We supply teaching aids to secondary schools, and teachers want a hand that pupils can build, wire and program themselves.
We need a classroom kit for a five-digit robotic hand, moved by servos and tendons.

1. Volume: 300 kits a year.
2. Cost: all parts, electronics included, for 45 euros a kit. Tooling may cost 1,000 euros in total.
3. We are a small 3D-printing workshop. One person packs and pre-builds the kits with bench tools.
4. Motion: four fingers and a thumb, jointed like a human hand's, each moved on its own. Every digit must curl by at least 120 degrees in all, from root to tip.
5. Each digit must open again whichever way up the hand is held.
6. Payload: 20 g on a fingertip.
7. Rough handling: pupils bend fingers backward. A 5 N push on a fingertip must not break anything.
8. Size: with the digits open, the hand must fit a tray compartment 200 x 170 mm and 40 mm deep. The electronics have their own compartment.
9. Mass: at most 160 g without the electronics, because pupils hold it up to show it.
10. Pupils must be able to see how the motion gets from the servos to the fingers.
11. Control: it must work with the Uno R3 boards and 400-point breadboards that schools already know. Their contacts are on a 2.54 mm grid, and a breadboard contact bears 1 A. The board is programmed over USB.
12. Supply: 5 V. Our stock adaptor is regulated, gives 4 A and has a 5.5 x 2.1 mm barrel plug. Pupils will hold all five digits still at once, and the wiring must bear that.
13. A worn-out servo must be exchanged at the desk without tools.
14. Use is indoors, at up to 35 °C.

---

**What a pupil does to it**

Two loads matter. A 20 g weight on a fingertip is 0.2 N, and it has to be lifted through a tendon that runs only a few millimetres from each hinge. A 5 N push backward on the longest finger, 79 mm from its knuckle, gives 5 x 79 = 395 N mm. On an open digit that load goes into the hinge stops, not the servo.

The mass limit settles the class of servo. Five standard servos of about 40 g weigh 200 g, over the limit by themselves. Five micro servos weigh 45 g. They stall at 0.18 N m, and I count on a third of that, 0.06 N m, for longer pulls.

**Five servos in a tray 40 mm deep**

Servos behind the wrist would leave a clean palm. But the hand is 167 mm long, and servos in line with their fingers add 32.4 mm behind a palm of this length: 199 mm before there is a wall around them. They go in the palm.

Laid down with its shaft across the hand, each servo takes 32.7 mm of width. Four take 131 mm instead of 82, and the 148 mm hand grows to 197, against 170 allowed. So the servos stand upright, shafts up, four in a row and the thumb's crosswise behind them. From case foot to horn top is 16 + 12.3 + 4.4 = 32.7 mm.

The row's pitch is 20.5 mm. A horn reaches 16.5 mm from its shaft and the next hub has a radius of 3.5, so 20 mm is the least at which a horn can point at its neighbour. All four finger horns swing the same way.

The palm is 10 mm thick and the cases reach 16 mm below their flanges. The hand therefore stands on its servos, and on two feet in front of them, with 6 mm underneath for the leads. No cover hides the horns and lines.

**One line to curl, elastic to open**

A 0.5 mm nylon line is tied in the horn's outer hole, 14.5 mm from the shaft. It crosses open air to the first segment, runs through the digit and is knotted outside the fingertip. Square to the horn it pulls 0.18 / 0.0145 = 12.4 N at stall and 4.1 N at a third of stall; near the horn's dead centre it pulls more.

A second line from an opposite horn arm could open the digit. But the curling line passes nearly 6 mm from a straight knuckle, and a line in the back only 2 to 3 mm. The two need different lengths, and one would go slack. A loop of 1.2 mm elastic takes up any length. Stretched by half, it should pull 0.9 N a strand: 2 x 0.9 x 2.45 = 4.4 N mm at a straight hinge, against an estimated 3.1 N mm from the heaviest finger's weight.

In the outer segments the line's channel starts only 1.2 mm above the pivot, then rises to 3. If it started at 3, the line's lever would fall to about 1 mm at 60 degrees of bend. Started low, it still has about 3.5 mm.

The horn can draw more line than a digit takes up, so the controller stops each servo before its digit jams. No servo uses more than 90 degrees.

**Hinges that survive being bent backward**

Each hinge is a 5.2 mm tongue in a 5.7 mm fork. A snapped-in stud would save the pin. But the cheeks are about 4 mm thick and the fork is 8.2 mm deep, so spreading a cheek by 1 mm strains it by roughly 1.5 x 4 x 1 / 8.2² = 9%, far more than PLA stands. Hinges printed in place avoid that, but one fused joint scraps a finger.

I use a bought stainless pin, 2 x 10 mm, with a knurled end. It is pressed into a blind hole of 2.05 mm, and the tongue turns on it in a 2.3 mm bore.

The tongue's toe stops the hinge just past straight. It bears 4.4 mm from the pivot, so the 5 N push puts 395 / 4.4 = 90 N on toe and pin. The pin sits 2.15 mm deep in each cheek: 90 / (2 x 2.15 x 2) = 10.5 MPa of bearing pressure. At a right angle the fork's floor lands on the tongue's top. The toe also has a key, which stops an upside-down segment 1.2 mm short of its pin.

**Sixteen shapes, 300 kits**

The palm, its feet and fourteen segments are sixteen different shapes. Even at 1,500 euros a mould, that is 24,000 euros, or 80 a kit in the first year; the whole kit may cost 45. Filament printing in PLA needs no moulds, and PLA is stiff enough at 35 °C.

The palm and segments print on their backs. The fork cheeks and palm lugs then bend along the layers, and the pockets stand upright. Feet in one piece with the palm would lift its back off the bed, so they are printed apart, each with a peg. The segments are rounded triangles, 15.6 mm wide and 9.8 high, with the back cut flat through the rounds for the bed. Pin holes are printed, then drilled in both cheeks in line.

**Holding a servo without screws**

Each pocket is 23.3 x 12.6 mm for a 23 x 12.2 case. Thin ribs centre the case, and a bought rubber dome in one wall presses it against the ribs opposite. A case of full width squeezes the dome 0.8 mm, with about 25 N. A case 11.8 mm wide still squeezes it 0.4. The taut line pulls the servo down as well as forward, and the pocket's walls keep it from tipping far. The horn is pressed on its spline without a screw.

**Current for five held digits**

A stalled servo draws 0.65 A, so five draw 3.25 A. That is too much for a USB port or for one breadboard contact. The adaptor plugs into a 5 A barrel socket with screw terminals. From there five pairs of wires lead to the breadboard's rails, one pair beside each servo's jumpers, so a contact carries about 0.65 A. Capacitors of 470 µF and 100 nF lie across the rails. USB feeds only the Uno, and one jumper joins the grounds.

**Building and repairing it**

The feet are glued into the palm's back first. Fingers go on from index to little finger, with their pins entering from the little finger's side. A pin starts 7.2 mm from the finger's middle and is 10 long, so it reaches out to 17.2; the next lug's face is at 20.5 - 2.6 = 17.9. The thumb follows, then the elastics, knotted in slots in the palm. Each servo lead goes down through its pocket ahead of the case. Wiring comes next, then the horns, and the tendons last.

To change a servo, pull off the horn with its line still tied, unplug the jumpers and lift the servo out.

**Check against the brief**

- Tooling: met; no moulds, only bench tools.
- Volume: not shown. The printing hours, and one person's time to drill and pin 300 x 14 = 4,200 hinges a year, have to be worked out.
- Cost: not costed; all parts must be priced against the 45 euros before release. Printing, plain micro servos, loose boards and screwless mounting serve it.
- Curl: to be tested. With its end joint shut at 60 degrees, the thumb would reach 90 + 60 = 150, of which it has 7 when open; line stretch may take up to 25 more, which would leave it just short of 120. The end joint therefore shuts at 70, for two more degrees of the servo. The line's lever is shorter there, so the stretch may take 30: 90 + 70 - 7 - 30 = 123 degrees. The little finger has 90 + 50 + 20 - 9 = 151 before stretch, which may take 31 at most.
- Each digit moved on its own: met, with a servo and a line for each.
- Opening any way up: to be tested. 4.4 against 3.1 N mm leaves little for friction.
- 20 g payload: to be tested. At the ring finger's middle joint, 0.2 N x 51 mm plus 4.4 N mm of elastic, over a 3.4 mm lever, needs about 4.3 N with the finger straight, before the segments' own weight. Shut, the stretched elastic alone takes an estimated 4.5 N, and the load comes on top. That should stay within stall but is well above a third of it, so it suits short lifts only. Longer ones stay open: the servo's heating at that pull has to be worked out, or a stronger servo chosen.
- The same load on a free-standing hand: met. The centre of mass lies only 1 mm inside the servos' front edge, so on its servos alone the hand would rock on to its fingers' backs. With 20 g on the ring fingertip, 103 mm out, it needs feet at least (20 x 103 - 120 x 1) / 140 = 14 mm in front of the servos. The two under the palm reach 17 mm.
- 5 N push: to be tested on an open digit, and missed on a curled one, where it goes through the line into the servo's gears. With the ring finger shut, the line passes the middle joint at only about 2.7 mm, and the fingertip is 50 mm away: 5 x 50 / 2.7 = 93 N, over seven times the pull at stall. A clip in the line, clear of the next horn's hub, must hold at stall but let go before the gears strip; its form has to be worked out, and its release pull is to be tested.
- Size: met, about 169 x 150 x 33 mm with the knots, against 200 x 170 x 40; the lines' loose ends add a few millimetres.
- Mass: estimated at 120 g. A densely filled palm may bring it near 140, still within 160.
- Visible motion, Uno and breadboard: met; horns and lines lie uncovered, the plugs fit the 2.54 mm grid, and the Uno is programmed over its USB lead.
- Wiring with five digits held: met, 0.65 A of the 1 A that a contact bears, and 3.25 A of the adaptor's 4.
- Servo exchange: no screw holds horn or case, but the pull that frees them by hand is to be tested, and the fits eased if it is too high; the new servo's end angles must be set again in the controller.
- Temperature: PLA stands 35 °C, but a pocket around a stalled, hot servo is to be tested.

Two weak spots remain. Nothing in the line gives way at a stalled servo's pull, so a held digit stalls its servo, which heats up if the pupil doesn't let go. A self-resetting thermal switch, clipped to each servo's case, must cut the supply before the case can burn a finger; its switching temperature is to be tested. Its place has to be worked out as well, since the motor sits down in the pocket and the case above the palm holds only gears. Until then, safety from a hot servo is missed. And a sunk pin can't be driven out of its blind hole, so a broken segment has to be cut away. The second stays open too: a way to push the pin out, such as a small hole behind it, has to be worked out.

Not yet in the model that follows:
- thermal switches and clips, which hold up its release and add to the cost
- a way to push a sunk hinge pin out

design.py (build123d, millimetres) builds the pieces and their assembly, and ends with product, the parts list, where each made piece names the folder of its shop programs. Its other words: bodies: what moves as one, the first standing still; joins: how the copies of a body hold; joints: a tree, each at 0 in the pose drawn; stops: copies that meet at the end of a range; couples: gears, screws, belts and cables; cables: drawn only; order: each copy with the way it comes from, and how far; show: about six seconds of the product at work; beside: lies by the product; in_place: wound, tied or threaded where it sits; yearly: how many are made in a year; spec: the ratings, loads, sizes and flows of such a product; drives: what moves each axis; tools: tool points with their payload. Part 1 of 2:

FILE: design.py
import math

from build123d import *


# The palm's coordinates: x toward the fingertips from the front end of the finger pockets, y toward the thumb, z up from its back.
PALM_T = 10
PALM_RIM = [(-63.3, 5), (-59.7, -20), (-48.7, -37.3), (-33, -47), (-16, -49.2), (0, -47), (8, -44.7), (15.8, -36), (18.8, -20),
            (17, -5), (14.6, 14), (15, 27), (13.4, 36), (1.7, 47), (-13, 53.3), (-26, 55.5), (-45, 49.5), (-59.5, 30)]
FINGER_PITCH = 20.5
# Two feet, glued into the palm's back between the fingers' lugs, keep the hand from rocking forward
FOOT_D, FOOT_PEG_D, FOOT_PEG_H, FOOT_PLAY = 10, 4, 4, 0.2
FEET_AT = [(12, FINGER_PITCH), (12, -FINGER_PITCH)]
NOTCH_L, NOTCH_W = 3.4, 3.8  # the lead's way down each pocket
SPARE_HOLE_D, SPARE_HOLE_X = 2.6, -13.6  # from the servo's shaft
LEAD_IN = 0.3
POCKET_L, POCKET_W = 23.3, 12.6
RIB_W, RIB_CRUSH, RIB_IN = 0.6, 0.02, 1.5  # ribs by each corner centre the largest case, 23 x 12.2, and barely bite it
RIB_Z = (4, 4.6, 5.4, 8)  # foot, land and lead-in
# A rubber dome, sunk in one side wall by the shaft, presses the servo against the ribs across from it: a case 12.2 wide squeezes it 0.8, with about 25 N,
# and one 11.8 wide 0.4, with about 8 N
PAD_D, PAD_H, PAD_SQUEEZE, PAD_PLAY, PAD_Z = 8, 3, 0.8, 0.2, 4.9
FINGER_SLOT_X, FINGER_SLOT_L, FINGER_SLOT_W = 4.3, 71, 3.8
CORD_START_Y, CORD_RUN = 33.4, 11  # the two outermost cord holes run aslant, to leave room for their knots in the slot's ends
THUMB_SLOT_AT, THUMB_SLOT_L, THUMB_SLOT_W = (-21.5, 49.6), 15, 2.5
THUMB_CORD_SPREAD, THUMB_CORD_TURN = 12, 70  # the thumb's cord holes run aslant from the rim to their slot
LUG_ROOT = 11  # a lug starts this far behind its pivot
BORE_PAST_SLOT = 1  # the lug's channel ends in the far wall of the slot

# A segment's coordinates: the origin on its own pivot, x toward the fingertip, z toward the palm side.
SEGMENT_W, SEGMENT_H, CROWN_R, SIDE_R = 15.6, 9.8, 6, 3.2  # a rounded triangle
BACK_CUT = 0.5  # the back is cut flat through the rounds, so that they print
PIVOT_Z = 4.8  # above the back
TONGUE_W, SIDE_PLAY = 5.2, 0.25  # so close that the cheeks share a sideways push with the pin
FORK_W = TONGUE_W + 2 * SIDE_PLAY
FORK_TAIL, FORK_R = 3.2, 1.4
FORK_FLOOR = SEGMENT_H - PIVOT_Z  # so that it lands on the tongue's top at a right angle
SHOULDER = 6.6  # behind the next pivot
TOE = 4.7  # the tongue's foot, which stops the hinge just past straight
THUMB_TOE = 4.3  # the thumb's root leans further back
KEY_L, KEY_H, KEY_RECESS_H = 1.5, 1.4, 2.4  # the toe runs on under the fork's floor, so that a link that is upside down stops 1.2 short of its pin
TOE_CHAMFER = 0.6  # leads the fork on
TIP_R, DOME_R = 3, 20  # the fingertip: a shallow dome with a round edge
# The links are printed one by one, and each hinge is pinned from one flank. The pin is sunk in a blind hole, and its knurl bites the first cheek
HINGE_PIN_D, HINGE_PIN_L, HINGE_PIN_CHAMFER = 2, 10, 0.2
KNURL_D, KNURL_L, KNURL_TEETH = 2.2, 2, 12
PIN_HOLE_D, DRILL_ANGLE = 2.05, 118  # printed, then drilled in both cheeks in line
DRILL_POINT = PIN_HOLE_D / 2 / math.tan(math.radians(DRILL_ANGLE / 2))
PIN_MOUTH_D, PIN_MOUTH_Y = 2.5, 5.6  # leads the drill and the pin in on the sloping flank
PIN_START_Y = 7.2  # the pin's point is laid in the mouth's lower half, this far from the middle
FINGER_PIN_SIDE, THUMB_PIN_SIDE = -1, 1  # the pins go in from the little finger's side, and the thumb's from the wrist's
PIVOT_BORE_D = HINGE_PIN_D + 0.3  # the tongue runs on the pin as printed
TENDON_HOLE_D, TENDON_Z = 2.2, 3
TENDON_ENTRY_Z = 1.2
TIP_HOLE_D = 2  # narrower, so that the knot can't be drawn in
LIP_NOTCH_D = 1.2  # lets the line out between a first link and its lug at a right angle
CORD_HOLE_D, CORD_Y, CORD_Z = 2, 5.5, -2
CORD_TAIL_Z = -2.9  # the cord's channels start low in the cheeks, under the pin, which lengthens its lever
CORD_TURN_BACK, CORD_GROOVE_W = 10.5, 1.6  # the cord turns in a groove in the fingertip's back
BEND = 90
NOSE_R = TOE + FORK_FLOOR  # the tongue's round
MOUTH_X = math.sqrt(NOSE_R**2 - (TENDON_Z + TENDON_HOLE_D / 2 + TOE) ** 2) - FORK_FLOOR  # from the pivot: there the channel's roof ends

# SG90 micro servo: the origin on its shaft, under the flange; x toward the long end.
SERVO_L, SERVO_W, SERVO_DROP, SERVO_TOP, SERVO_R = 23, 12.2, 16, 8, 0.6
SERVO_MID = (SERVO_L - SERVO_W) / 2
FLANGE_L, FLANGE_T, FLANGE_PITCH, FLANGE_HOLE_D, FLANGE_SLIT = 32.4, 2.8, 27.8, 2.2, 1.2
TOWER_D, TOWER_TOP, BOSS_D, BOSS_X, GEAR_PIN_D = 11.8, 12, 5.4, 6.2, 1.2
SEAM, COVER_H = 0.2, 4
CASE_SCREW_D, CASE_SCREW_IN = 2, 1.5
LEAD_Z, OUTLET_L, OUTLET_W, OUTLET_H = -13, 0.8, 3.6, 1.6
SPLINE_D, SPLINE_ROOT_D, SPLINE_TEETH, SPLINE_H = 4.8, 4.4, 20, 2.6  # the 20-tooth spline of micro servos
OUTPUT_GEAR_D, OUTPUT_GEAR_H, TOWER_WALL, OUTPUT_PLAY = 9.6, 3.4, 1, 0.05
HORN_Z = TOWER_TOP + 0.3
HUB_D, HUB_H, HUB_RECESS, HORN_SCREW_D = 7, 4.4, 1, 2.2
ARM_T, ARM_ROOT_W, ARM_TIP_W = 1.5, 5.8, 4
HORN_R, HORN_HOLE_D, HORN_HOLE_PITCH, HORN_HOLES = 14.5, 1, 2, 6
SERVO_SWEEP = 180  # all that the servo can do; the controller uses a part of it
PUSH_FIT = 0.04  # how much smaller a bought part's spline or socket is than what goes into it

TENDON_D, CORD_D, CORE_D, JUMPER_D, USB_D = 0.5, 1.2, 1.1, 1.2, 4
LINE_RISE = (TENDON_HOLE_D - TENDON_D) / 2  # a taut line bears on the channel's roof
LOOP_SLANT = 30  # the knot at the horn points down
LOOP_KNOT_D, TIP_KNOT_D, CORD_KNOT_D = 1.5, 3, 3
TIP_TAIL_L, HORN_TAIL_L = 11, 5  # the line's loose ends

# Plugs, sockets and boards share the 0.1 inch grid and its 0.64 square pins.
GRID, PIN_W, PIN_L = 2.54, 0.64, 6
CONTACT_W = PIN_W - PUSH_FIT
PIN_BODY_W, PIN_BODY_L = 2.5, 12
SOCKET_L, SOCKET_W, SOCKET_H = 14, 7.9, 2.6
JUMPER_BEND, ARCH_H = 5, 16
WIRE_IN = 1  # how deep a wire's insulation lies in its housing
BREADBOARD_L, BREADBOARD_W, BREADBOARD_H = 83, 55, 9
COLUMNS, FIRST_ROW_Y, MINUS_RAIL_Y, CHANNEL_W = 30, 1.5 * GRID, 23.5, 2.4
PLUS_RAIL_Y = MINUS_RAIL_Y - GRID
RAIL_GROUP, RAIL_SEAM_Y = 6, 18  # a rail's holes stand in fives, at this many steps of the grid
TAB_Y, TAB_D, TAB_H = 22.5, 3.6, 6  # the dovetails that join one breadboard to the next
BULK_D, BULK_H, DISC_D, DISC_T, LEG_H = 6.3, 11, 4, 1.8, 2
# The servo supply's 5.5 x 2.1 barrel socket with its two screw terminals
INLET_BLOCK, INLET_BARREL_D, INLET_BARREL_L = (22, 14, 12), 10, 16
INLET_BORE, INLET_DEPTH, INLET_PIN = 5.6, 9.5, 2
TERMINAL_PITCH, TERMINAL_D, TERMINAL_DEPTH, TERMINAL_SCREW_D = 5, 3.6, 6, 3
# Uno R3: the origin under the corner by the barrel jack.
UNO_L, UNO_W, UNO_T, UNO_TAILS, HEADER_H = 68.6, 53.3, 1.6, 2, 8.5
UNO_TOP = UNO_TAILS + UNO_T
DIGITAL_Y, D0_X, D8_X, ANALOG_Y, A5_X, VIN_X = 50.8, 63.5, 41.66, 2.54, 63.5, 45.72
UNO_HOLES, UNO_HOLE_D = [(14, 2.5), (15.3, 50.8), (66.1, 7.6), (66.1, 35.5)], 3.2
USB_JACK_X, USB_JACK_Y, USB_JACK = -6.2, 38.1, (16, 12, 11)
BARREL_X, BARREL_Y, BARREL, BARREL_BORE, BARREL_PIN = -1.8, 7.6, (13.5, 9, 11), 6.3, 2
DIP_AT, DIP_SOCKET, DIP, DIP_PINS = (46.4, 16.4), (35.5, 10, 3.5), (35, 7, 7), 28
UNO_CHIPS = [(DIP_AT, DIP_SOCKET), (DIP_AT, DIP), ((20, 34.5), (5, 5, 1)), ((7.5, 17.5), (3.5, 6.5, 1.6)), ((5.5, 49), (6, 6, 2.5)), ((4, 26.5), (3.2, 4.5, 1)),
             ((8.5, 26.5), (1.5, 3, 1.1)), ((19, 19.5), (3, 3, 1)), ((21.5, 14.3), (1.6, 3, 1.1)), ((22, 2.5), (4.3, 2.6, 2)), ((41, 23.5), (3.2, 1.3, 1)),
             ((58.5, 26), (1.6, 3.2, 1)), *[((28, y), (2, 1.2, 0.8)) for y in (28.5, 30.5, 33.5, 36, 41.5, 44)], ((57.5, 36.5), (2, 1.2, 0.8)),
             *[(at, (1.6, 3.2, 0.6)) for at in ((28, 22.5), (28, 38.8), (57.5, 33.5))]]
UNO_CANS = [((18.5, 9), 6.3, 5.5), ((25.5, 9), 6.3, 5.5), ((5.5, 49), 3, 3.5)]
CRYSTAL_AT, CRYSTAL = (19, 26), (11, 4.5, 3.5)
ICSP_HEADERS = [(64.9, 27.9, 0), (18.3, 46, 90)]
USB_B_SHELL, USB_B_GRIP = (9, 8, 7.3), (24, 13, 12)  # USB 2.0 type B
USB_A_SHELL, USB_A_GRIP = (12, 12, 4.5), (22, 16, 8)  # USB 2.0 type A
USB_WALL, USB_BOOT_D, USB_BOOT_L = 0.3, 6.5, 7
USB_B_KEY, USB_A_WINDOW = 1.4, 2.2  # the B shell's two cut corners; the A shell's latch windows
USB_NECK_L, USB_RIBS, USB_RIB_PITCH, USB_GROOVE = 6, 9, 1.4, 0.6

# The controller lies on the table at the ends of the leads
SOCKET_ROW_X, SOCKET_ROW_Y, SOCKET_PITCH = 82, -100, 12
SOCKET_ORDER = ("middle", "little", "index", "thumb", "ring")
BREADBOARD_AT, UNO_AT = (112, -164), (214, -128)
RAIL_HOLES = {**{name: RAIL_GROUP * (k - 2) - 2 for k, name in enumerate(SOCKET_ORDER)}, "bulk": -4, "disc": 2, "ground": 14}  # steps of the grid from the middle
SIGNAL_PINS = {"thumb": 3, "index": 5, "middle": 6, "ring": 9, "little": 10}
UNO_GROUND_PIN = 14
USB_A_AT, INLET_AT = (228, -132), (104, -206)
# Each lead from under the palm to its socket: x, y, z and the ribbon's twist. The rest of its 250 would lie in a loop
LEAD_WAYS = {
    "little": [(48, 27, 3, 0), (74, 25, 3, 0), (89, 28, 5, 15), (100, 28, 8, 70), (107, 20, 10, 125), (113, 5, 9, 135), (118, -13, 6, 135),
               (122, -26, 3, 120), (121, -38, 2.5, 90), (114, -49, 2.5, 60), (100, -62, 2.5, 30), (92, -79, 2, 10)],
    "ring": [(31, 16, 3, 0), (42, 22, 3, 0), (56, 19, 3, 0), (65, 0, 3, 0), (76, -8, 3, 0), (91, -12, 6, 15), (105, -19, 10, 70), (112, -28, 12, 120),
             (113, -41, 13, 135), (115, -57, 12, 135), (126, -78, 6, 40)],
    "thumb": [(46, 16, 3, 0), (53, 12, 3, 0), (57, -3, 3, 0), (72, -20, 3, 60), (83, -26, 4, 80), (94, -33, 6, 110), (102, -42, 7, 130),
              (112, -58, 7, 130), (117, -80, 3, 40)],
    "middle": [(32, -15, 3, 0), (48, -23, 3, 0), (63, -34, 4, 0), (71, -47, 6, 0), (77, -62, 7, 0), (84, -80, 6, 0)],
    "index": [(36, -34, 3, 0), (51, -45, 2.5, 0), (59, -57, 2.5, 0), (71, -66, 2.5, 0), (85, -69, 3, 10), (98, -70, 6, 20), (106, -81, 4, 10)],
}

# Each digit: its knuckle (x, y, heading), its links, the angles of its hinges, its servo (x, y, heading) and its horn's angle.
FINGER_SERVO_X = SERVO_W / 2 - SERVO_L
INDEX_Y, MIDDLE_Y, RING_Y, LITTLE_Y = (k * FINGER_PITCH for k in (1.5, 0.5, -0.5, -1.5))
DIGITS = {
    "index": dict(root=(20.5, INDEX_Y, 0), links=(29, 22, 23), pose=(4, 0, 21), servo=(FINGER_SERVO_X, INDEX_Y, 0), horn=-10),
    "middle": dict(root=(24, MIDDLE_Y, 0), links=(30.5, 28, 20.5), pose=(9, -3, 0), servo=(FINGER_SERVO_X, MIDDLE_Y, 0), horn=1),
    "ring": dict(root=(26.5, RING_Y, 0), links=(26, 27, 24), pose=(4, 7, 2), servo=(FINGER_SERVO_X, RING_Y, 0), horn=-15),
    "little": dict(root=(24, LITTLE_Y, 0), links=(19, 19, 19), pose=(3, 4, 2), servo=(FINGER_SERVO_X, LITTLE_Y, 0), horn=12),
    "thumb": dict(root=(-13.8, 61.3, 47), links=(23, 24), pose=(-7, 14), servo=(-40.8, -4, 90), horn=0),
}
# The hinges' angles in a shut digit. Each finger stops above the sweep of the horns, and the outer joints stay short of their stops, so that no servo stalls
SHUT = {"index": (BEND, 70, 30), "middle": (BEND, 70, 40), "ring": (BEND, 68, 25), "little": (BEND, 50, 20), "thumb": (BEND, 70)}  # the thumb's line may stretch by 30 degrees of its end joint
PAD_SIDE = {name: -1 if name == "thumb" else 1 for name in DIGITS}
PIN_SIDE = {name: THUMB_PIN_SIDE if name == "thumb" else FINGER_PIN_SIDE for name in DIGITS}
PULL = {name: 1 if name == "thumb" else -1 for name in DIGITS}  # the finger horns all swing one way, so that they pass each other
LOOP_TURN = {name: 0 if name == "thumb" else 70 for name in DIGITS}  # a finger's loop lies round the trailing edge of its horn
THUMB_BOW = (-33, 34, 24)  # the thumb's line is tied a little slack, and bows toward the wrist; nothing holds it at this point
TAIL_TURN = {"index": -65, "middle": 50, "ring": None, "little": 35, "thumb": -120}  # the way each tendon's loose end stands

ON_FLOOR = (Align.CENTER, Align.CENTER, Align.MIN)
HANGING = (Align.CENTER, Align.CENTER, Align.MAX)


def flat(x, y, heading=0, z=0):
    return Pos(x, y, z) * Rot(0, 0, heading)


def arch(x):
    """The section of a digit at x, before its back is cut flat."""
    base = -PIVOT_Z - BACK_CUT
    crown, side = Vector(0, SEGMENT_H - PIVOT_Z - CROWN_R), Vector(SEGMENT_W / 2 - SIDE_R, base + SIDE_R)
    span = side - crown
    lean = math.acos((CROWN_R - SIDE_R) / span.length) + math.atan2(span.Y, span.X)
    apex = crown.Y + CROWN_R / math.sin(lean)
    foot = (apex - base) * math.tan(lean)
    with BuildSketch(Plane.YZ.offset(x), mode=Mode.PRIVATE) as section:
        Polygon((-foot, base), (foot, base), (0, apex), align=None)
        fillet(section.vertices().sort_by(Axis.Y)[-1], CROWN_R)
        fillet(section.vertices().group_by(Axis.Y)[0], SIDE_R)
    return section.sketch


def past_straight(toe):
    """The angle at which the recess in a fork's floor meets the toe."""
    return math.degrees(math.asin((FORK_FLOOR + KEY_L) / math.hypot(toe + KEY_L, PIVOT_Z)) - math.atan2(toe + KEY_L, PIVOT_Z))


def key_outline(end, high):
    """The toe's key, or its recess, from the side: so high at its end, and rising from there at 45 degrees."""
    return [(end - 2 * KEY_L, -PIVOT_Z), (end, -PIVOT_Z), (end, high - PIVOT_Z), (end - 2 * KEY_L, high + 2 * KEY_L - PIVOT_Z)]


def tongue(root, toe=TOE):
    """A solid tongue with the pin's bore, from root behind the pivot to its toe."""
    with BuildPart(mode=Mode.PRIVATE) as part:
        with BuildSketch(Plane.XZ) as side:
            with Locations((toe, -PIVOT_Z)):
                Rectangle(root + toe, SEGMENT_H, align=(Align.MAX, Align.MIN))
            fillet(side.vertices().group_by(Axis.X)[-1].sort_by(Axis.Y)[-1], toe + FORK_FLOOR)
            Polygon(*key_outline(toe + KEY_L, KEY_H), align=None)
            Circle(PIVOT_BORE_D / 2, mode=Mode.SUBTRACT)
        extrude(amount=TONGUE_W / 2, both=True)
        with BuildSketch() as plan:
            with Locations((toe + KEY_L, 0)):
                Rectangle(root + toe + KEY_L, TONGUE_W, align=(Align.MAX, Align.CENTER))
            chamfer(plan.vertices().group_by(Axis.X)[-1], TOE_CHAMFER)
        extrude(amount=SEGMENT_H, both=True, mode=Mode.INTERSECT)
        extrude(arch(-root), amount=root + toe + KEY_L, mode=Mode.INTERSECT)
    return part.part


def tendon_way(length, first):
    """Two points on the axis of a link's tendon channel: in the fork's floor, and at its mouth."""
    return Vector(FORK_FLOOR, 0, TENDON_Z if first else TENDON_ENTRY_Z), Vector(length + MOUTH_X, 0, TENDON_Z)


def cord_way(length, side, tip):
    """Two points on the axis of a link's cord channel: at the fork's tail, and at the shoulder or the fingertip."""
    return Vector(-FORK_TAIL, side * CORD_Y, CORD_TAIL_Z), Vector(length - (0 if tip else SHOULDER), side * CORD_Y, CORD_Z)


def square_to(start, end):
    """The plane from which a channel is cut, a little before its start."""
    return Plane(start, z_dir=end - start).offset(-1)


def segment(length, first=False, tip=False, pin_side=FINGER_PIN_SIDE):
    """A link of a digit: a fork at the origin, and a tongue or the fingertip at length."""
    with BuildPart() as part:
        extrude(arch(-FORK_TAIL), amount=FORK_TAIL + length - (0 if tip else SHOULDER))
        if tip:
            with BuildSketch():
                with Locations((length - DOME_R, 0)):
                    Circle(DOME_R)
                    Rectangle(length, 2 * DOME_R, align=(Align.MAX, Align.CENTER))
            extrude(amount=SEGMENT_H, both=True, mode=Mode.INTERSECT)
            fillet(part.faces().sort_by(Axis.X)[-1].edges(), TIP_R)
        fillet(part.faces().sort_by(Axis.X)[0].edges(), FORK_R)
        split(bisect_by=Plane.XY.offset(-PIVOT_Z), keep=Keep.TOP)
        if not tip:
            with Locations((length, 0, 0)):
                add(tongue(SHOULDER))
        # fork, and the recess for the toe's key
        Box(2 * FORK_FLOOR, FORK_W, 2 * SEGMENT_H, mode=Mode.SUBTRACT)
        with BuildSketch(Plane.XZ):
            Polygon(*key_outline(FORK_FLOOR + KEY_L, KEY_RECESS_H), align=None)
        extrude(amount=FORK_W / 2, both=True, mode=Mode.SUBTRACT)
        # the pin's hole
        with BuildSketch(Plane.XY.rotated((0, 0, 90 + 90 * pin_side))):
            Polygon((0, -SEGMENT_W), (PIN_MOUTH_D / 2, -SEGMENT_W), (PIN_MOUTH_D / 2, -PIN_MOUTH_Y - LEAD_IN), (PIN_HOLE_D / 2, -PIN_MOUTH_Y),
                    (PIN_HOLE_D / 2, HINGE_PIN_L / 2), (0, HINGE_PIN_L / 2 + DRILL_POINT), align=None)
        revolve(axis=Axis.Y, mode=Mode.SUBTRACT)
        # channels of the tendon and the return cord
        with BuildSketch(square_to(*tendon_way(length, first))):
            Circle((TIP_HOLE_D if tip else TENDON_HOLE_D) / 2)
        with BuildSketch(*[square_to(*cord_way(length, side, tip)) for side in (1, -1)]):
            Circle(CORD_HOLE_D / 2)
        extrude(amount=FORK_TAIL + length + TOE, mode=Mode.SUBTRACT)
        if first:
            with Locations((FORK_FLOOR, 0, TENDON_Z)):
                Cylinder(LIP_NOTCH_D / 2, SEGMENT_H, align=ON_FLOOR, mode=Mode.SUBTRACT)
        if tip:
            with BuildSketch(Plane.XY.offset(-PIVOT_Z)):
                with BuildLine() as turn:
                    CenterArc((length - CORD_TURN_BACK, 0), CORD_Y, -90, 180)
                SlotArc(turn.edge(), CORD_GROOVE_W)
            extrude(amount=PIVOT_Z + CORD_Z + CORD_GROOVE_W / 2, mode=Mode.SUBTRACT)
    return part.part


def make_index_finger_base():
    return segment(DIGITS["index"]["links"][0], first=True)


def make_index_finger_middle():
    return segment(DIGITS["index"]["links"][1])


def make_index_finger_tip():
    return segment(DIGITS["index"]["links"][2], tip=True)


def make_middle_finger_base():
    return segment(DIGITS["middle"]["links"][0], first=True)


def make_middle_finger_middle():
    return segment(DIGITS["middle"]["links"][1])


def make_middle_finger_tip():
    return segment(DIGITS["middle"]["links"][2], tip=True)


def make_ring_finger_base():
    return segment(DIGITS["ring"]["links"][0], first=True)


def make_ring_finger_middle():
    return segment(DIGITS["ring"]["links"][1])


def make_ring_finger_tip():
    return segment(DIGITS["ring"]["links"][2], tip=True)


def make_little_finger_base():
    return segment(DIGITS["little"]["links"][0], first=True)


def make_little_finger_middle():
    return segment(DIGITS["little"]["links"][1])


def make_little_finger_tip():
    return segment(DIGITS["little"]["links"][2], tip=True)


def make_thumb_base():
    return segment(DIGITS["thumb"]["links"][0], first=True, pin_side=THUMB_PIN_SIDE)


def make_thumb_tip():
    return segment(DIGITS["thumb"]["links"][1], tip=True, pin_side=THUMB_PIN_SIDE)


def teeth(outer, root, count):
    """The corners of a spline or a knurl."""
    return [Vector((root if k % 2 else outer) / 2, 0).rotate(Axis.Z, k * 180 / count) for k in range(2 * count)]


def make_hinge_pin():
    """Along z about its middle; the plain end, at +z, goes in first."""
    with BuildPart() as part:
        Cylinder(HINGE_PIN_D / 2, HINGE_PIN_L)
        chamfer(part.edges().filter_by(GeomType.CIRCLE), HINGE_PIN_CHAMFER)
        with BuildSketch(Plane.XY.offset(HINGE_PIN_CHAMFER - HINGE_PIN_L / 2)):
            Polygon(*teeth(KNURL_D, 2 * HINGE_PIN_D - KNURL_D, KNURL_TEETH), align=None)
        extrude(amount=KNURL_L - HINGE_PIN_CHAMFER)
    return part.part


def cord_ways(name):
    """Where a digit's two cord holes start in the middle of their slot, and their heading to the rim."""
    if name == "thumb":
        x, y = THUMB_SLOT_AT
        return [flat(x - side * THUMB_CORD_SPREAD / 2, y, THUMB_CORD_TURN, PIVOT_Z + CORD_Z) for side in (1, -1)]
    ways = []
    for side in (1, -1):
        y = DIGITS[name]["root"][1] + side * CORD_Y
        start = math.copysign(min(abs(y), CORD_START_Y), y)
        ways.append(flat(FINGER_SLOT_X, start, math.degrees(math.atan2(y - start, CORD_RUN)), PIVOT_Z + CORD_Z))
    return ways


def lug_bore(name):
    """How far back from the knuckle the lug's channel runs."""
    x, y, heading = DIGITS[name]["root"]
    if name == "thumb":
        return (y - THUMB_SLOT_AT[1] + THUMB_SLOT_W / 2) / math.sin(math.radians(heading)) + BORE_PAST_SLOT
    return x - FINGER_SLOT_X + FINGER_SLOT_W / 2 + BORE_PAST_SLOT


def crush_rib(play):
    """The servo's side lies at x = 0, and the pocket's wall at x = play."""
    with BuildPart(mode=Mode.PRIVATE) as part:
        with BuildSketch(Plane.XZ):
            Polygon(*reversed(list(zip((play, -RIB_CRUSH, -RIB_CRUSH, play), RIB_Z))), align=None)
        extrude(amount=RIB_W / 2, both=True)
    return part.part


def pad_seat(name):
    """The floor of a rubber dome's recess, with z toward the servo."""
    return flat(*DIGITS[name]["servo"], PAD_Z) * Rot(90 * PAD_SIDE[name], 0, 0) * Pos(0, 0, PAD_SQUEEZE - PAD_H - SERVO_W / 2)


def make_palm():
    seats = [flat(*digit["servo"]) for digit in DIGITS.values()]
    with BuildPart() as part:
        with BuildSketch():
            with BuildLine():
                Spline(*PALM_RIM, periodic=True)
            make_face()
            with Locations((FINGER_SLOT_X, 0)):
                Rectangle(FINGER_SLOT_W, FINGER_SLOT_L, mode=Mode.SUBTRACT)
            with Locations(THUMB_SLOT_AT):
                Rectangle(THUMB_SLOT_L, THUMB_SLOT_W, mode=Mode.SUBTRACT)
            with Locations(*seats), Locations((SPARE_HOLE_X, 0)):
                Circle(SPARE_HOLE_D / 2, mode=Mode.SUBTRACT)
        extrude(amount=PALM_T, dir=(0, 0, 1))
        # pockets for the SG90's case
        with BuildSketch(), Locations(*seats):
            with Locations((SERVO_MID, 0)):
                Rectangle(POCKET_L, POCKET_W)
            with Locations((-SERVO_W / 2, 0)):
                Rectangle(2 * NOTCH_L, NOTCH_W)
        extrude(amount=PALM_T, mode=Mode.SUBTRACT)
        chamfer(part.edges(Select.LAST).group_by(Axis.Z)[-1], LEAD_IN)
        with Locations(*seats), Locations((SERVO_MID, 0)):
            with Locations(*[flat(a * (SERVO_L / 2 - RIB_IN), b * SERVO_W / 2, b * 90) for a in (1, -1) for b in (1, -1)]):
                add(crush_rib((POCKET_W - SERVO_W) / 2))
            with Locations(*[flat(a * SERVO_L / 2, b * (SERVO_W / 2 - RIB_IN), 90 - a * 90) for a in (1, -1) for b in (1, -1)]):
                add(crush_rib((POCKET_L - SERVO_L) / 2))
        with Locations(*[pad_seat(name) for name in DIGITS]):
            Cylinder((PAD_D + PAD_PLAY) / 2, PAD_H, align=ON_FLOOR, mode=Mode.SUBTRACT)
        with Locations(*[flat(*at) for at in FEET_AT]):
            Cylinder((FOOT_PEG_D + FOOT_PLAY) / 2, FOOT_PEG_H + LEAD_IN, align=ON_FLOOR, mode=Mode.SUBTRACT)
        for name, digit in DIGITS.items():
            with Locations(*cord_ways(name)):
                Cylinder(CORD_HOLE_D / 2, lug_bore(name), rotation=(0, 90, 0), align=ON_FLOOR, mode=Mode.SUBTRACT)
        for name, digit in DIGITS.items():
            with Locations(flat(*digit["root"], PIVOT_Z)):
                add(tongue(LUG_ROOT, THUMB_TOE if name == "thumb" else TOE))
                with Locations((TOE, 0, TENDON_Z)):
                    Cylinder(TENDON_HOLE_D / 2, TOE + lug_bore(name), rotation=(0, -90, 0), align=ON_FLOOR, mode=Mode.SUBTRACT)
    return part.part


def make_foot():
    """The palm's back lies at z = 0, and the peg goes up into it."""
    with BuildPart() as part:
        Cylinder(FOOT_D / 2, SERVO_DROP - PALM_T, align=HANGING)
        Cylinder(FOOT_PEG_D / 2, FOOT_PEG_H, align=ON_FLOOR)
    return part.part


def make_pocket_pad():
    """A self-adhesive rubber dome on z = 0."""
    radius = (PAD_D**2 / 4 + PAD_H**2) / (2 * PAD_H)
    with BuildPart() as part:
        with BuildSketch(Plane.XZ):
            with Locations((0, PAD_H - radius)):
                Circle(radius)
            Rectangle(PAD_D, 2 * PAD_H, align=Align.MIN, mode=Mode.INTERSECT)
        revolve(axis=Axis.Z)
    return part.part


def make_servo_case():
    with BuildPart() as part:
        with BuildSketch(Plane.XY.offset(-SERVO_DROP)), Locations((SERVO_MID, 0)):
            RectangleRounded(SERVO_L, SERVO_W, SERVO_R)
        extrude(amount=SERVO_DROP + SERVO_TOP)
        chamfer(part.edges().group_by(Axis.Z)[-1] + part.edges().group_by(Axis.Z)[0], LEAD_IN)
        # seams of the bottom cover and the top case
        with BuildSketch(Plane.XY.offset(COVER_H - SERVO_DROP), Plane.XY.offset(-SEAM)), Locations((SERVO_MID, 0)):
            Rectangle(SERVO_L, SERVO_W)
            RectangleRounded(SERVO_L - 2 * SEAM, SERVO_W - 2 * SEAM, SERVO_R, mode=Mode.SUBTRACT)
        extrude(amount=SEAM, mode=Mode.SUBTRACT)
        with BuildSketch(), Locations((SERVO_MID, 0)):
            RectangleRounded(FLANGE_L, SERVO_W, SERVO_R)
            with GridLocations(FLANGE_PITCH, 0, 2, 1):
                Circle(FLANGE_HOLE_D / 2, mode=Mode.SUBTRACT)
            with GridLocations((FLANGE_PITCH + FLANGE_L) / 2, 0, 2, 1):
                Rectangle((FLANGE_L - FLANGE_PITCH) / 2, FLANGE_SLIT, mode=Mode.SUBTRACT)
        extrude(amount=FLANGE_T)
        with BuildSketch(Plane.XY.offset(FLANGE_T)):
            Circle(TOWER_D / 2)
            with Locations((BOSS_X, 0)):
                Circle(BOSS_D / 2)
        extrude(amount=TOWER_TOP - FLANGE_T)
        fillet(part.edges().group_by(Axis.Z)[-1], LEAD_IN)
        with Locations((BOSS_X, 0, TOWER_TOP)):
            Hole(GEAR_PIN_D / 2, SEAM)
        # room of the output gear, and its plain bearing
        with BuildSketch(Plane.XY.offset(TOWER_TOP - TOWER_WALL)):
            Circle(OUTPUT_GEAR_D / 2 + SEAM)
        extrude(amount=-OUTPUT_GEAR_H - 2 * OUTPUT_PLAY, mode=Mode.SUBTRACT)
        with Locations((0, 0, TOWER_TOP)):
            Hole(SPLINE_D / 2 + OUTPUT_PLAY, TOWER_WALL)
        with Locations((-SERVO_W / 2, 0, LEAD_Z)):
            Box(2 * OUTLET_L, OUTLET_W, OUTLET_H)
        # heads of the four case screws
        with BuildSketch(Plane.XY.offset(-SERVO_DROP)), Locations((SERVO_MID, 0)):
            with GridLocations(SERVO_L - 2 * CASE_SCREW_IN, SERVO_W - 2 * CASE_SCREW_IN, 2, 2):
                Circle(CASE_SCREW_D / 2)
                Circle(CASE_SCREW_D / 2 - SEAM, mode=Mode.SUBTRACT)
                Rectangle(CASE_SCREW_D / 2, SEAM)
                Rectangle(SEAM, CASE_SCREW_D / 2)
        extrude(amount=2 * SEAM, mode=Mode.SUBTRACT)
    return part.part


def make_servo_output():
    gear_top = TOWER_TOP - TOWER_WALL - OUTPUT_PLAY
    with BuildPart() as part:
        with BuildSketch(Plane.XY.offset(gear_top)):
            Circle(OUTPUT_GEAR_D / 2)
        extrude(amount=-OUTPUT_GEAR_H)
        with BuildSketch(Plane.XY.offset(gear_top)):
            Circle(SPLINE_D / 2)
        extrude(amount=HORN_Z - gear_top)
        with BuildSketch(Plane.XY.offset(HORN_Z)):
            Polygon(*teeth(SPLINE_D, SPLINE_ROOT_D, SPLINE_TEETH), align=None)
        extrude(amount=SPLINE_H)
        with Locations((0, 0, HORN_Z + SPLINE_H)):
            Hole(0.8 * HORN_SCREW_D / 2, 2 * SPLINE_H)
    return part.part


def make_horn():
    with BuildPart() as part:
        Cylinder(HUB_D / 2, HUB_H, align=ON_FLOOR)
        taper = math.asin((ARM_ROOT_W - ARM_TIP_W) / 2 / HORN_R)
        root = Vector(math.sin(taper), math.cos(taper)) * (ARM_ROOT_W / 2)
        end = Vector(HORN_R, 0) + root * (ARM_TIP_W / ARM_ROOT_W)
        with BuildSketch(Plane.XY.offset(HUB_H)):
            Polygon((root.X, -root.Y), (end.X, -end.Y), end, root, align=None)
            with Locations((HORN_R, 0)):
                Circle(ARM_TIP_W / 2)
        extrude(amount=-ARM_T)
        fillet(part.edges().group_by(Axis.Z)[-1], LEAD_IN)
        with BuildSketch():
            Polygon(*teeth(SPLINE_D - PUSH_FIT, SPLINE_ROOT_D - PUSH_FIT, SPLINE_TEETH), align=None)
        extrude(amount=SPLINE_H, mode=Mode.SUBTRACT)
        with Locations((0, 0, HUB_H)):
            CounterBoreHole(HORN_SCREW_D / 2, SPLINE_D / 2, HUB_RECESS)
        with Locations(*[(HORN_R - k * HORN_HOLE_PITCH, 0, HUB_H) for k in range(HORN_HOLES)]):
            Hole(HORN_HOLE_D / 2)
    return part.part


def knot(d, line, turns):
    """A barrel knot of so many turns along z, d across."""
    with BuildPart(mode=Mode.PRIVATE) as part:
        with BuildSketch(Plane.XZ):
            with Locations(*[((d - line) / 2, line / 2 + 0.9 * line * k) for k in range(turns)]):
                Circle(line / 2)
            Rectangle((d - line) / 2, line * (0.9 * turns + 0.1), align=Align.MIN)
        revolve(axis=Axis.Z)
    return part.part


def make_tip_knot():
    with BuildPart() as part:
        add(knot(TIP_KNOT_D, TENDON_D, 2))
        with Locations((0, 0, 1.5 * TENDON_D)):
            add(knot(LOOP_KNOT_D + TENDON_D, TENDON_D, 3))
    return part.part


def make_cord_knot():
    with BuildPart() as part:
        add(knot(CORD_KNOT_D, CORD_D, 2))
    return part.part


LOOP_KNOT = Pos((ARM_TIP_W + TENDON_D) / 2, 0, -ARM_T / 2 - TENDON_D / 2) * Rot(0, 90 + LOOP_SLANT, 0)


def make_horn_knot():
    """The origin lies in the middle of the horn's outer hole."""
    inner, outer = (HORN_HOLE_D - TENDON_D) / 2, (ARM_TIP_W + TENDON_D) / 2 + SEAM
    with BuildPart() as part:
        with BuildSketch(Plane.XZ, mode=Mode.PRIVATE) as loop, Locations(((inner + outer) / 2, 0)):
            RectangleRounded(outer - inner, ARM_T + 2 * TENDON_D, TENDON_D)
        path = loop.sketch.face().outer_wire()
        with BuildSketch(Plane(path @ 0, z_dir=path % 0)):
            Circle(TENDON_D / 2)
        sweep(path=path)
        with Locations(LOOP_KNOT):
            add(knot(LOOP_KNOT_D, TENDON_D, 3))
    return part.part


def make_servo_socket():
    """Three ways for 0.64 pins. The lead comes in at the origin, the pins at the +x end."""
    with BuildPart() as part:
        Box(SOCKET_L, SOCKET_W, SOCKET_H, align=(Align.MIN, Align.CENTER, Align.CENTER))
        chamfer(part.edges().filter_by(Axis.X).group_by(Axis.Z)[-1], LEAD_IN)
        with BuildSketch(Plane.YZ.offset(SOCKET_L)), GridLocations(GRID, 0, 3, 1):
            Rectangle(CONTACT_W, CONTACT_W)
        extrude(amount=-PIN_L - 1, mode=Mode.SUBTRACT)
        with BuildSketch(Plane.YZ):
            Rectangle(SOCKET_W - 1, SOCKET_H - 1)
        extrude(amount=WIRE_IN, mode=Mode.SUBTRACT)
        # windows of the contacts' latches
        with BuildSketch(Plane.XY.offset(SOCKET_H / 2)), Locations((0.6 * SOCKET_L, 0)), GridLocations(0, GRID, 1, 3):
            Rectangle(GRID, GRID / 2)
        extrude(amount=-2 * SEAM, mode=Mode.SUBTRACT)
    return part.part


def make_jumper_pin():
    with BuildPart() as part:
        Box(PIN_BODY_W, PIN_BODY_W, PIN_BODY_L, align=ON_FLOOR)
        Box(PIN_W, PIN_W, PIN_L, align=HANGING)
        with Locations((0, 0, PIN_BODY_L)):
            Hole(JUMPER_D / 2 + SEAM, WIRE_IN)
        # window of the contact's latch
        with Locations((PIN_BODY_W / 2, 0, PIN_BODY_L / 3)):
            Box(4 * SEAM, GRID / 2, GRID, mode=Mode.SUBTRACT)
    return part.part


def make_breadboard():
    """The origin lies in the middle of its top."""
    with BuildPart() as part:
        Box(BREADBOARD_L, BREADBOARD_W, BREADBOARD_H, align=HANGING)
        fillet(part.edges().filter_by(Axis.Z), 1)
        Box(BREADBOARD_L, CHANNEL_W, CHANNEL_W, align=HANGING, mode=Mode.SUBTRACT)
        with GridLocations(0, 2 * RAIL_SEAM_Y, 1, 2):
            Box(BREADBOARD_L, SEAM, 2 * SEAM, align=HANGING, mode=Mode.SUBTRACT)
        with Locations((-BREADBOARD_L / 2 - TAB_D / 6, 0, -BREADBOARD_H)), GridLocations(0, TAB_Y, 1, 3):
            Cylinder(TAB_D / 2, TAB_H, align=ON_FLOOR)
        with BuildSketch():
            with GridLocations(0, 2 * (FIRST_ROW_Y + 2 * GRID), 1, 2), GridLocations(GRID, GRID, COLUMNS, 5):
                Rectangle(CONTACT_W, CONTACT_W)
            with GridLocations(RAIL_GROUP * GRID, PLUS_RAIL_Y + MINUS_RAIL_Y, 5, 2), GridLocations(GRID, GRID, 5, 2):
                Rectangle(CONTACT_W, CONTACT_W)
        extrude(amount=-PIN_L - 1, mode=Mode.SUBTRACT)
    return part.part


def legs(count, high):
    """The legs of a leaded part on the grid, from high above the breadboard down into it."""
    with BuildPart(mode=Mode.PRIVATE) as part:
        with Locations((0, 0, high)), GridLocations(GRID, 0, count, 1):
            Box(PIN_W, PIN_W, high + PIN_L, align=HANGING)
    return part.part


def make_bulk_capacitor():
    with BuildPart() as part:
        Cylinder(BULK_D / 2, BULK_H, align=ON_FLOOR)
        fillet(part.edges().filter_by(GeomType.CIRCLE), 0.5)
        with Locations((0, 0, LEG_H)):
            Torus(BULK_D / 2 + SEAM, 0.5, mode=Mode.SUBTRACT)
        add(legs(2, 0))
    return part.part


def make_ceramic_capacitor():
    with BuildPart() as part:
        with Locations((0, 0, LEG_H + DISC_D / 2)):
            Cylinder(DISC_D / 2, DISC_T, rotation=(90, 0, 0))
        fillet(part.edges().filter_by(GeomType.CIRCLE), 0.5)
        add(legs(2, LEG_H + DISC_D / 2))
    return part.part


def make_supply_socket():
    """The wires enter the terminals at the origin, from +x; the 5.5 x 2.1 plug goes in at the other end."""
    with BuildPart() as part:
        Box(*INLET_BLOCK, align=(Align.MAX, Align.CENTER, Align.CENTER))
        fillet(part.edges().filter_by(Axis.X), 2)
        with BuildSketch(Plane.YZ.offset(-INLET_BLOCK[0])):
            Circle(INLET_BARREL_D / 2)
        extrude(amount=-INLET_BARREL_L)
        with BuildSketch(Plane.YZ.offset(-INLET_BLOCK[0] - INLET_BARREL_L)):
            Circle(INLET_BORE / 2)
            Circle(INLET_PIN / 2, mode=Mode.SUBTRACT)
        extrude(amount=INLET_DEPTH, mode=Mode.SUBTRACT)
        with BuildSketch(Plane.YZ), GridLocations(TERMINAL_PITCH, 0, 2, 1):
            Circle(TERMINAL_D / 2)
        extrude(amount=-TERMINAL_DEPTH, mode=Mode.SUBTRACT)
        # heads of the terminals' screws
        with BuildSketch(Plane.XY.offset(INLET_BLOCK[2] / 2)), Locations((-TERMINAL_DEPTH / 2, 0)), GridLocations(0, TERMINAL_PITCH, 1, 2):
            Circle(TERMINAL_SCREW_D / 2 + SEAM)
            Circle(TERMINAL_SCREW_D / 2, mode=Mode.SUBTRACT)
            Rectangle(TERMINAL_SCREW_D + SEAM, 3 * SEAM)
        extrude(amount=-1, mode=Mode.SUBTRACT)
    return part.part


def usb_b_outline(less=0):
    """The type B shell, with its two upper corners cut."""
    y, z = (USB_B_SHELL[1] - less) / 2, (USB_B_SHELL[2] - less) / 2
    return [(-y, -z), (y, -z), (y, z - USB_B_KEY), (y - USB_B_KEY, z), (USB_B_KEY - y, z), (-y, z - USB_B_KEY)]


def digital_pin(number):
    return (D0_X - number * GRID if number < 8 else D8_X - (number - 8) * GRID, DIGITAL_Y)


def make_controller():
    headers = [digital_pin(k) for k in range(18)] + [(A5_X - k * GRID, ANALOG_Y) for k in range(6)] + [(VIN_X - k * GRID, ANALOG_Y) for k in range(8)]
    top = Plane.XY.offset(UNO_TOP)
    with BuildPart() as part:
        with BuildSketch(Plane.XY.offset(UNO_TAILS)):
            Polygon((0, 0), (UNO_L - GRID, 0), (UNO_L - GRID, GRID), (UNO_L, 2 * GRID), (UNO_L, 15 * GRID), (UNO_L - GRID, 16 * GRID),
                    (UNO_L - GRID, UNO_W - 1.5), (UNO_L - GRID - 1.5, UNO_W), (0, UNO_W), align=None)
            with Locations(*UNO_HOLES):
                Circle(UNO_HOLE_D / 2, mode=Mode.SUBTRACT)
        extrude(amount=UNO_T)
        # header sockets, and their tails on which the board stands
        with BuildSketch(), Locations(*headers):
            Rectangle(PIN_W, PIN_W)
        extrude(amount=UNO_TAILS)
        with BuildSketch(top), Locations(*headers):
            Rectangle(GRID, GRID)
            Rectangle(CONTACT_W, CONTACT_W, mode=Mode.SUBTRACT)
        extrude(amount=HEADER_H)
        with Locations(*[flat(*at, UNO_TOP) for at in ICSP_HEADERS]):
            Box(2 * GRID, 3 * GRID, GRID, align=ON_FLOOR)
            with GridLocations(GRID, GRID, 2, 3):
                Box(PIN_W, PIN_W, HEADER_H, align=ON_FLOOR)
        with Locations((*DIP_AT, UNO_TOP + DIP_SOCKET[2])), GridLocations(GRID, DIP[1], DIP_PINS // 2, 2):
            Box(2 * PIN_W, 2 * PIN_W, (DIP[2] - DIP_SOCKET[2]) / 2, align=ON_FLOOR)
        for at, size in UNO_CHIPS:
            with Locations((*at, UNO_TOP)):
                Box(*size, align=ON_FLOOR)
        for at, d, high in UNO_CANS:
            with Locations((*at, UNO_TOP)):
                Cylinder(d / 2, high, align=ON_FLOOR)
        with BuildSketch(top), Locations(CRYSTAL_AT):
            SlotOverall(*CRYSTAL[:2])
        extrude(amount=CRYSTAL[2])
        with Locations((USB_JACK_X, USB_JACK_Y, UNO_TOP)):
            Box(*USB_JACK, align=(Align.MIN, Align.CENTER, Align.MIN))
        # the barrel jack: a square face, and a round back behind it
        with Locations((BARREL_X, BARREL_Y, UNO_TOP)):
            Box(BARREL[0] / 4, *BARREL[1:], align=(Align.MIN, Align.CENTER, Align.MIN))
        with BuildSketch(Plane.YZ.offset(BARREL_X)), Locations((BARREL_Y, UNO_TOP + BARREL[2] / 2)):
            Circle(BARREL[1] / 2)
            Rectangle(BARREL[1], BARREL[2] / 2, align=(Align.CENTER, Align.MAX))
        extrude(amount=BARREL[0])
        with BuildSketch(Plane.YZ.offset(USB_JACK_X)), Locations((USB_JACK_Y, UNO_TOP + USB_JACK[2] / 2)):
            Polygon(*usb_b_outline(PUSH_FIT), align=None)
        extrude(amount=USB_B_SHELL[0], mode=Mode.SUBTRACT)
        with BuildSketch(Plane.YZ.offset(BARREL_X)), Locations((BARREL_Y, UNO_TOP + BARREL[2] / 2)):
            Circle(BARREL_BORE / 2)
            Circle(BARREL_PIN / 2, mode=Mode.SUBTRACT)
        extrude(amount=9, mode=Mode.SUBTRACT)
    return part.part


def usb_grip(size):
    """A plug's moulded grip, behind the origin: ribbed flanks, a tapered neck and a grooved boot, from which the cable leaves toward -x."""
    length, width, height = size
    neck = USB_NECK_L - length
    with BuildPart(mode=Mode.PRIVATE) as part:
        with BuildSketch():
            Polygon((0, 0), (0, width / 2), (neck, width / 2), (-length, USB_BOOT_D / 2 + 1), (-length, 0), align=None)
            mirror(about=Plane.XZ)
        extrude(amount=height / 2, both=True)
        fillet(part.edges().group_by(Axis.Z)[-1] + part.edges().group_by(Axis.Z)[0], 1)
        with Locations((neck / 2, 0, 0)), GridLocations(USB_RIB_PITCH, width, USB_RIBS, 2):
            Box(USB_GROOVE, USB_GROOVE, height / 2, mode=Mode.SUBTRACT)
        with Locations((-length, 0, 0)):
            Cylinder(USB_BOOT_D / 2, USB_BOOT_L, rotation=(0, -90, 0), align=ON_FLOOR)
        with Locations((-length - USB_BOOT_L / 2, 0, 0)), GridLocations(USB_BOOT_L / 3, 0, 2, 1):
            Torus(USB_BOOT_D / 2, USB_GROOVE, rotation=(0, 90, 0), mode=Mode.SUBTRACT)
    return part.part


def make_usb_b_plug():
    with BuildPart() as part:
        add(usb_grip(USB_B_GRIP))
        with BuildSketch(Plane.YZ):
            Polygon(*usb_b_outline(), align=None)
            Rectangle(USB_B_SHELL[1] - 2 * USB_B_KEY, USB_B_SHELL[2] / 2, mode=Mode.SUBTRACT)
        extrude(amount=USB_B_SHELL[0])
    return part.part

def make_usb_a_plug():
    length, width, height = USB_A_SHELL
    with BuildPart() as part:
        add(usb_grip(USB_A_GRIP))
        with BuildSketch(Plane.YZ):
            Rectangle(width, height)
            Rectangle(width - 2 * USB_WALL, height / 2 - USB_WALL, align=(Align.CENTER, Align.MIN), mode=Mode.SUBTRACT)
        extrude(amount=length)
        with Locations((length / 2, 0, height / 2)), GridLocations(0, 2 * USB_A_WINDOW, 1, 2):
            Box(USB_A_WINDOW, USB_A_WINDOW, height / 2, mode=Mode.SUBTRACT)
    return part.part


# It stands on its servos and its two feet. The open hand's centre of mass lies only 1 inside the servos' front edge, and the feet bear a load on a straight finger.
HAND = flat(0, 0, 180, SERVO_DROP - PALM_T)


def link_places(name):
    """The place of each link of a digit, from the knuckle out."""
    digit, places = DIGITS[name], []
    at = HAND * flat(*digit["root"], PIVOT_Z)
    for length, angle in zip(digit["links"], digit["pose"]):
        places.append(at * Rot(0, -angle, 0))
        at = places[-1] * Pos(length, 0, 0)
    return places


LINKS = {name: link_places(name) for name in DIGITS}
HINGE_PINS = [place * Rot(90 * PIN_SIDE[name], 0, 0) for name, places in LINKS.items() for place in places]
SEATS = {name: HAND * flat(*digit["servo"], PALM_T) for name, digit in DIGITS.items()}
PADS = {name: HAND * pad_seat(name) for name in DIGITS}
FEET = [HAND * flat(*at) for at in FEET_AT]
SHAFTS = {name: SEATS[name] * Rot(0, 0, digit["horn"]) for name, digit in DIGITS.items()}
HORNS = {name: shaft * Pos(0, 0, HORN_Z) for name, shaft in SHAFTS.items()}
LOOPS = {name: horn * flat(HORN_R, 0, -PULL[name] * LOOP_TURN[name], HUB_H - ARM_T / 2) for name, horn in HORNS.items()}
TIP_SLOPE = math.degrees(math.asin((TENDON_Z - FORK_FLOOR + TIP_R) / TIP_R))  # of the fingertip, where the channel comes out
TIP_KNOTS = {name: LINKS[name][-1] * Pos(digit["links"][-1] - TIP_R, 0, FORK_FLOOR - TIP_R) * Rot(0, 90 - TIP_SLOPE, 0) * Pos(0, 0, TIP_R - 0.1) for name, digit in DIGITS.items()}


def slot_wall(name):
    """How far a cord hole runs from the middle of its slot before its knot meets the wall."""
    if name == "thumb":
        turn = math.radians(THUMB_CORD_TURN)
        return THUMB_SLOT_W / 2 / math.sin(turn)
    return FINGER_SLOT_W / 2


CORD_KNOTS = {name: [HAND * Pos((start * Pos(slot_wall(name), 0, 0)).position) * (Rot(90, 0, 0) if name == "thumb" else Rot(0, -90, 0)) for start in cord_ways(name)] for name in DIGITS}

BREADBOARD = Pos(*BREADBOARD_AT, BREADBOARD_H)
UNO = flat(*UNO_AT, 90)
SOCKETS = {name: flat(SOCKET_ROW_X + SOCKET_ORDER.index(name) * SOCKET_PITCH, SOCKET_ROW_Y, -90, SOCKET_H / 2) for name in DIGITS}
USB_B = UNO * Pos(USB_JACK_X, USB_JACK_Y, UNO_TOP + USB_JACK[2] / 2)
USB_A = flat(*USB_A_AT, 90, USB_A_GRIP[2] / 2)
INLET = flat(*INLET_AT, 90, INLET_BLOCK[2] / 2)


def in_socket(name, core):
    """Core -1 is ground, 0 the supply, 1 the signal."""
    return SOCKETS[name] * Pos(SOCKET_L, -core * GRID, 0) * Rot(0, 90, 0)


def in_rail(hole, y):
    return BREADBOARD * Pos(RAIL_HOLES[hole] * GRID, y, 0)


def in_header(number):
    return UNO * Pos(*digital_pin(number), UNO_TOP + HEADER_H)


# Each jumper: what its two pins are plugged into and where, and how far its arch is lifted.
NUMBER = {name: k for k, name in enumerate(DIGITS, 1)}
JUMPERS = [
    *[((f"Servo socket-{k}", in_socket(name, -1)), ("Breadboard-1", in_rail(name, MINUS_RAIL_Y)), 0) for name, k in NUMBER.items()],
    *[((f"Servo socket-{k}", in_socket(name, 0)), ("Breadboard-1", in_rail(name, PLUS_RAIL_Y)), 3) for name, k in NUMBER.items()],
    *[((f"Servo socket-{k}", in_socket(name, 1)), ("Controller board-1", in_header(SIGNAL_PINS[name])), 2 * (len(DIGITS) - SOCKET_ORDER.index(name))) for name, k in NUMBER.items()],
    (("Breadboard-1", in_rail("ground", MINUS_RAIL_Y)), ("Controller board-1", in_header(UNO_GROUND_PIN)), 0),
]
# Each servo has a feed wire of its own from each terminal of the supply socket, plugged into the next hole of the rail.
FEEDS = {pole: [in_rail(name, y) * Pos(GRID, 0, 0) for name in SOCKET_ORDER] for pole, y in (("plus", PLUS_RAIL_Y), ("minus", MINUS_RAIL_Y))}
PINS = [end for jumper in JUMPERS for end in jumper[:2]] + [("Breadboard-1", place) for places in FEEDS.values() for place in places]
ACROSS_RAILS = Pos(0, GRID / 2, 0) * Rot(0, 0, 90)

if __name__ == "__main__":
    foot, servo_case, servo_output, horn = make_foot(), make_servo_case(), make_servo_output(), make_horn()
    horn_knot, tip_knot, cord_knot = make_horn_knot(), make_tip_knot(), make_cord_knot()
    hinge_pin, pocket_pad, servo_socket, jumper_pin = make_hinge_pin(), make_pocket_pad(), make_servo_socket(), make_jumper_pin()
    assembly = Compound(children=[
        HAND * make_palm(),  # Palm-1
        LINKS["index"][0] * make_index_finger_base(),  # Index finger base-1
        LINKS["index"][1] * make_index_finger_middle(),  # Index finger middle-1
        LINKS["index"][2] * make_index_finger_tip(),  # Index finger tip-1
        LINKS["middle"][0] * make_middle_finger_base(),  # Middle finger base-1
        LINKS["middle"][1] * make_middle_finger_middle(),  # Middle finger middle-1
        LINKS["middle"][2] * make_middle_finger_tip(),  # Middle finger tip-1
        LINKS["ring"][0] * make_ring_finger_base(),  # Ring finger base-1
        LINKS["ring"][1] * make_ring_finger_middle(),  # Ring finger middle-1
        LINKS["ring"][2] * make_ring_finger_tip(),  # Ring finger tip-1
        LINKS["little"][0] * make_little_finger_base(),  # Little finger base-1
        LINKS["little"][1] * make_little_finger_middle(),  # Little finger middle-1
        LINKS["little"][2] * make_little_finger_tip(),  # Little finger tip-1
        LINKS["thumb"][0] * make_thumb_base(),  # Thumb base-1
        LINKS["thumb"][1] * make_thumb_tip(),  # Thumb tip-1
        *[place * foot for place in FEET],  # Foot
        *[place * hinge_pin for place in HINGE_PINS],  # Hinge pin
        *[place * pocket_pad for place in PADS.values()],  # Pocket pad
        *[place * servo_case for place in SEATS.values()],  # Servo case
        *[place * servo_output for place in SHAFTS.values()],  # Servo output
        *[place * horn for place in HORNS.values()],  # Horn
        *[place * horn_knot for place in LOOPS.values()],  # Horn knot
        *[place * tip_knot for place in TIP_KNOTS.values()],  # Tip knot
        *[place * cord_knot for pair in CORD_KNOTS.values() for place in pair],  # Cord knot
        *[place * servo_socket for place in SOCKETS.values()],  # Servo socket
        BREADBOARD * make_breadboard(),  # Breadboard-1
        INLET * make_supply_socket(),  # Supply socket-1
        in_rail("bulk", PLUS_RAIL_Y) * ACROSS_RAILS * make_bulk_capacitor(),  # Bulk capacitor-1
        in_rail("disc", PLUS_RAIL_Y) * ACROSS_RAILS * make_ceramic_capacitor(),  # Ceramic capacitor-1
        UNO * make_controller(),  # Controller board-1
        *[place * jumper_pin for _, place in PINS],  # Jumper pin
        USB_B * make_usb_b_plug(),  # USB B plug-1
        USB_A * make_usb_a_plug(),  # USB A plug-1
    ])


def point(place, x=0, y=0, z=0):
    return [round(v, 3) for v in (place * Pos(x, y, z)).position]


def way(place, x=0, y=0, z=0):
    return [round(v, 4) for v in (place * Pos(x, y, z)).position - place.position]


def link_names(name):
    return ["Thumb base", "Thumb tip"] if name == "thumb" else [f"{name.title()} finger {link}" for link in ("base", "middle", "tip")]


def hinge_names(name):
    return ["thumb root", "thumb end joint"] if name == "thumb" else [f"{name} {hinge}" for hinge in ("knuckle", "middle joint", "end joint")]


def smooth(body, points, start, end):
    """A cable's way through points, leaving along start and arriving along end."""
    spots = [Vector(p) for p in points]
    ways = [Vector(start), *[(b - a).normalized() + (c - b).normalized() for a, b, c in zip(spots, spots[1:], spots[2:])], Vector(end)]
    return [[body, [round(v, 3) for v in p], [round(v, 4) for v in w.normalized()]] for p, w in zip(spots, ways)]


def on_way(place, start, end, x):
    """A cable's point at x on a link's straight channel, and its heading."""
    along = (end - start).normalized()
    return [point(place, *(start + along * ((x - start.X) / along.X))), way(place, *along)]


def tendon(name):
    """From the knot at the horn through the air to the first link, along the digit, and out to the knot at its tip."""
    start = point(LOOPS[name] * LOOP_KNOT, z=2.5 * TENDON_D)
    mouth = point(LINKS[name][0], FORK_FLOOR - 1, 0, TENDON_Z + LINE_RISE)
    bow = [["palm", point(HAND, *THUMB_BOW), [round(v, 4) for v in (Vector(mouth) - Vector(start)).normalized()]]] if name == "thumb" else []
    through = [[f"{name} horn", start], *bow, [link_names(name)[0].lower(), mouth]]
    for k, (link, place, length) in enumerate(zip(link_names(name), LINKS[name], DIGITS[name]["links"])):
        through += [[link.lower(), *on_way(place, *tendon_way(length, k == 0), x)] for x in (FORK_FLOOR + (0 if k else 3), length - TIP_R)]
    through.append([link.lower(), point(TIP_KNOTS[name]), way(TIP_KNOTS[name], z=1)])
    return {"d": TENDON_D, "finish": "clear", "through": through}


def free_line(name, angles, sweep, *via):
    """The tendon's length outside the channels, with the hinges at angles and the servo at sweep: from the horn to the first link, and across each further hinge."""
    horn = HORNS[name] * Rot(0, 0, PULL[name] * sweep) * Pos(HORN_R, 0, HUB_H - ARM_T / 2)
    lip = LINKS[name][0] * Rot(0, DIGITS[name]["pose"][0] - angles[0], 0) * Pos(FORK_FLOOR, 0, TENDON_Z + LINE_RISE)
    spots = [horn.position, *via, lip.position]
    mouth, entry = Vector(MOUTH_X, TENDON_Z + LINE_RISE), Vector(FORK_FLOOR, TENDON_ENTRY_Z + LINE_RISE)
    return sum((b - a).length for a, b in zip(spots, spots[1:])) + sum((entry.rotate(Axis.Z, angle) - mouth).length for angle in angles[1:])


def servo_limit(name):
    """The controller's limit: the last whole degree of the horn at which the line, as tied, hasn't drawn the digit past SHUT."""
    slack = [Vector(point(HAND, *THUMB_BOW))] if name == "thumb" else []
    tied = free_line(name, DIGITS[name]["pose"], 0, *slack)
    return next(sweep for sweep in range(SERVO_SWEEP) if free_line(name, SHUT[name], sweep + 1) > tied)


def tendon_tail(name):
    """The loose end past the knot."""
    knot_top = TIP_KNOTS[name] * Pos(0, 0, 3 * TENDON_D) * Rot(0, TIP_SLOPE - 90, 0) * Rot(0, 0, TAIL_TURN[name])
    return {"d": TENDON_D, "finish": "clear", "through": smooth(link_names(name)[-1].lower(), [point(knot_top), point(knot_top, x=TIP_TAIL_L)], way(knot_top, x=1), way(knot_top, x=1))}


def horn_tail(name):
    """The loose end at the horn, which lies back along the arm."""
    start = Vector(point(LOOPS[name] * LOOP_KNOT, z=TENDON_D))
    end = start + Vector(way(HORNS[name], -1, -PULL[name] / 2)).normalized() * HORN_TAIL_L
    return {"d": TENDON_D, "finish": "clear", "through": smooth(f"{name} horn", [start, end], end - start, end - start)}
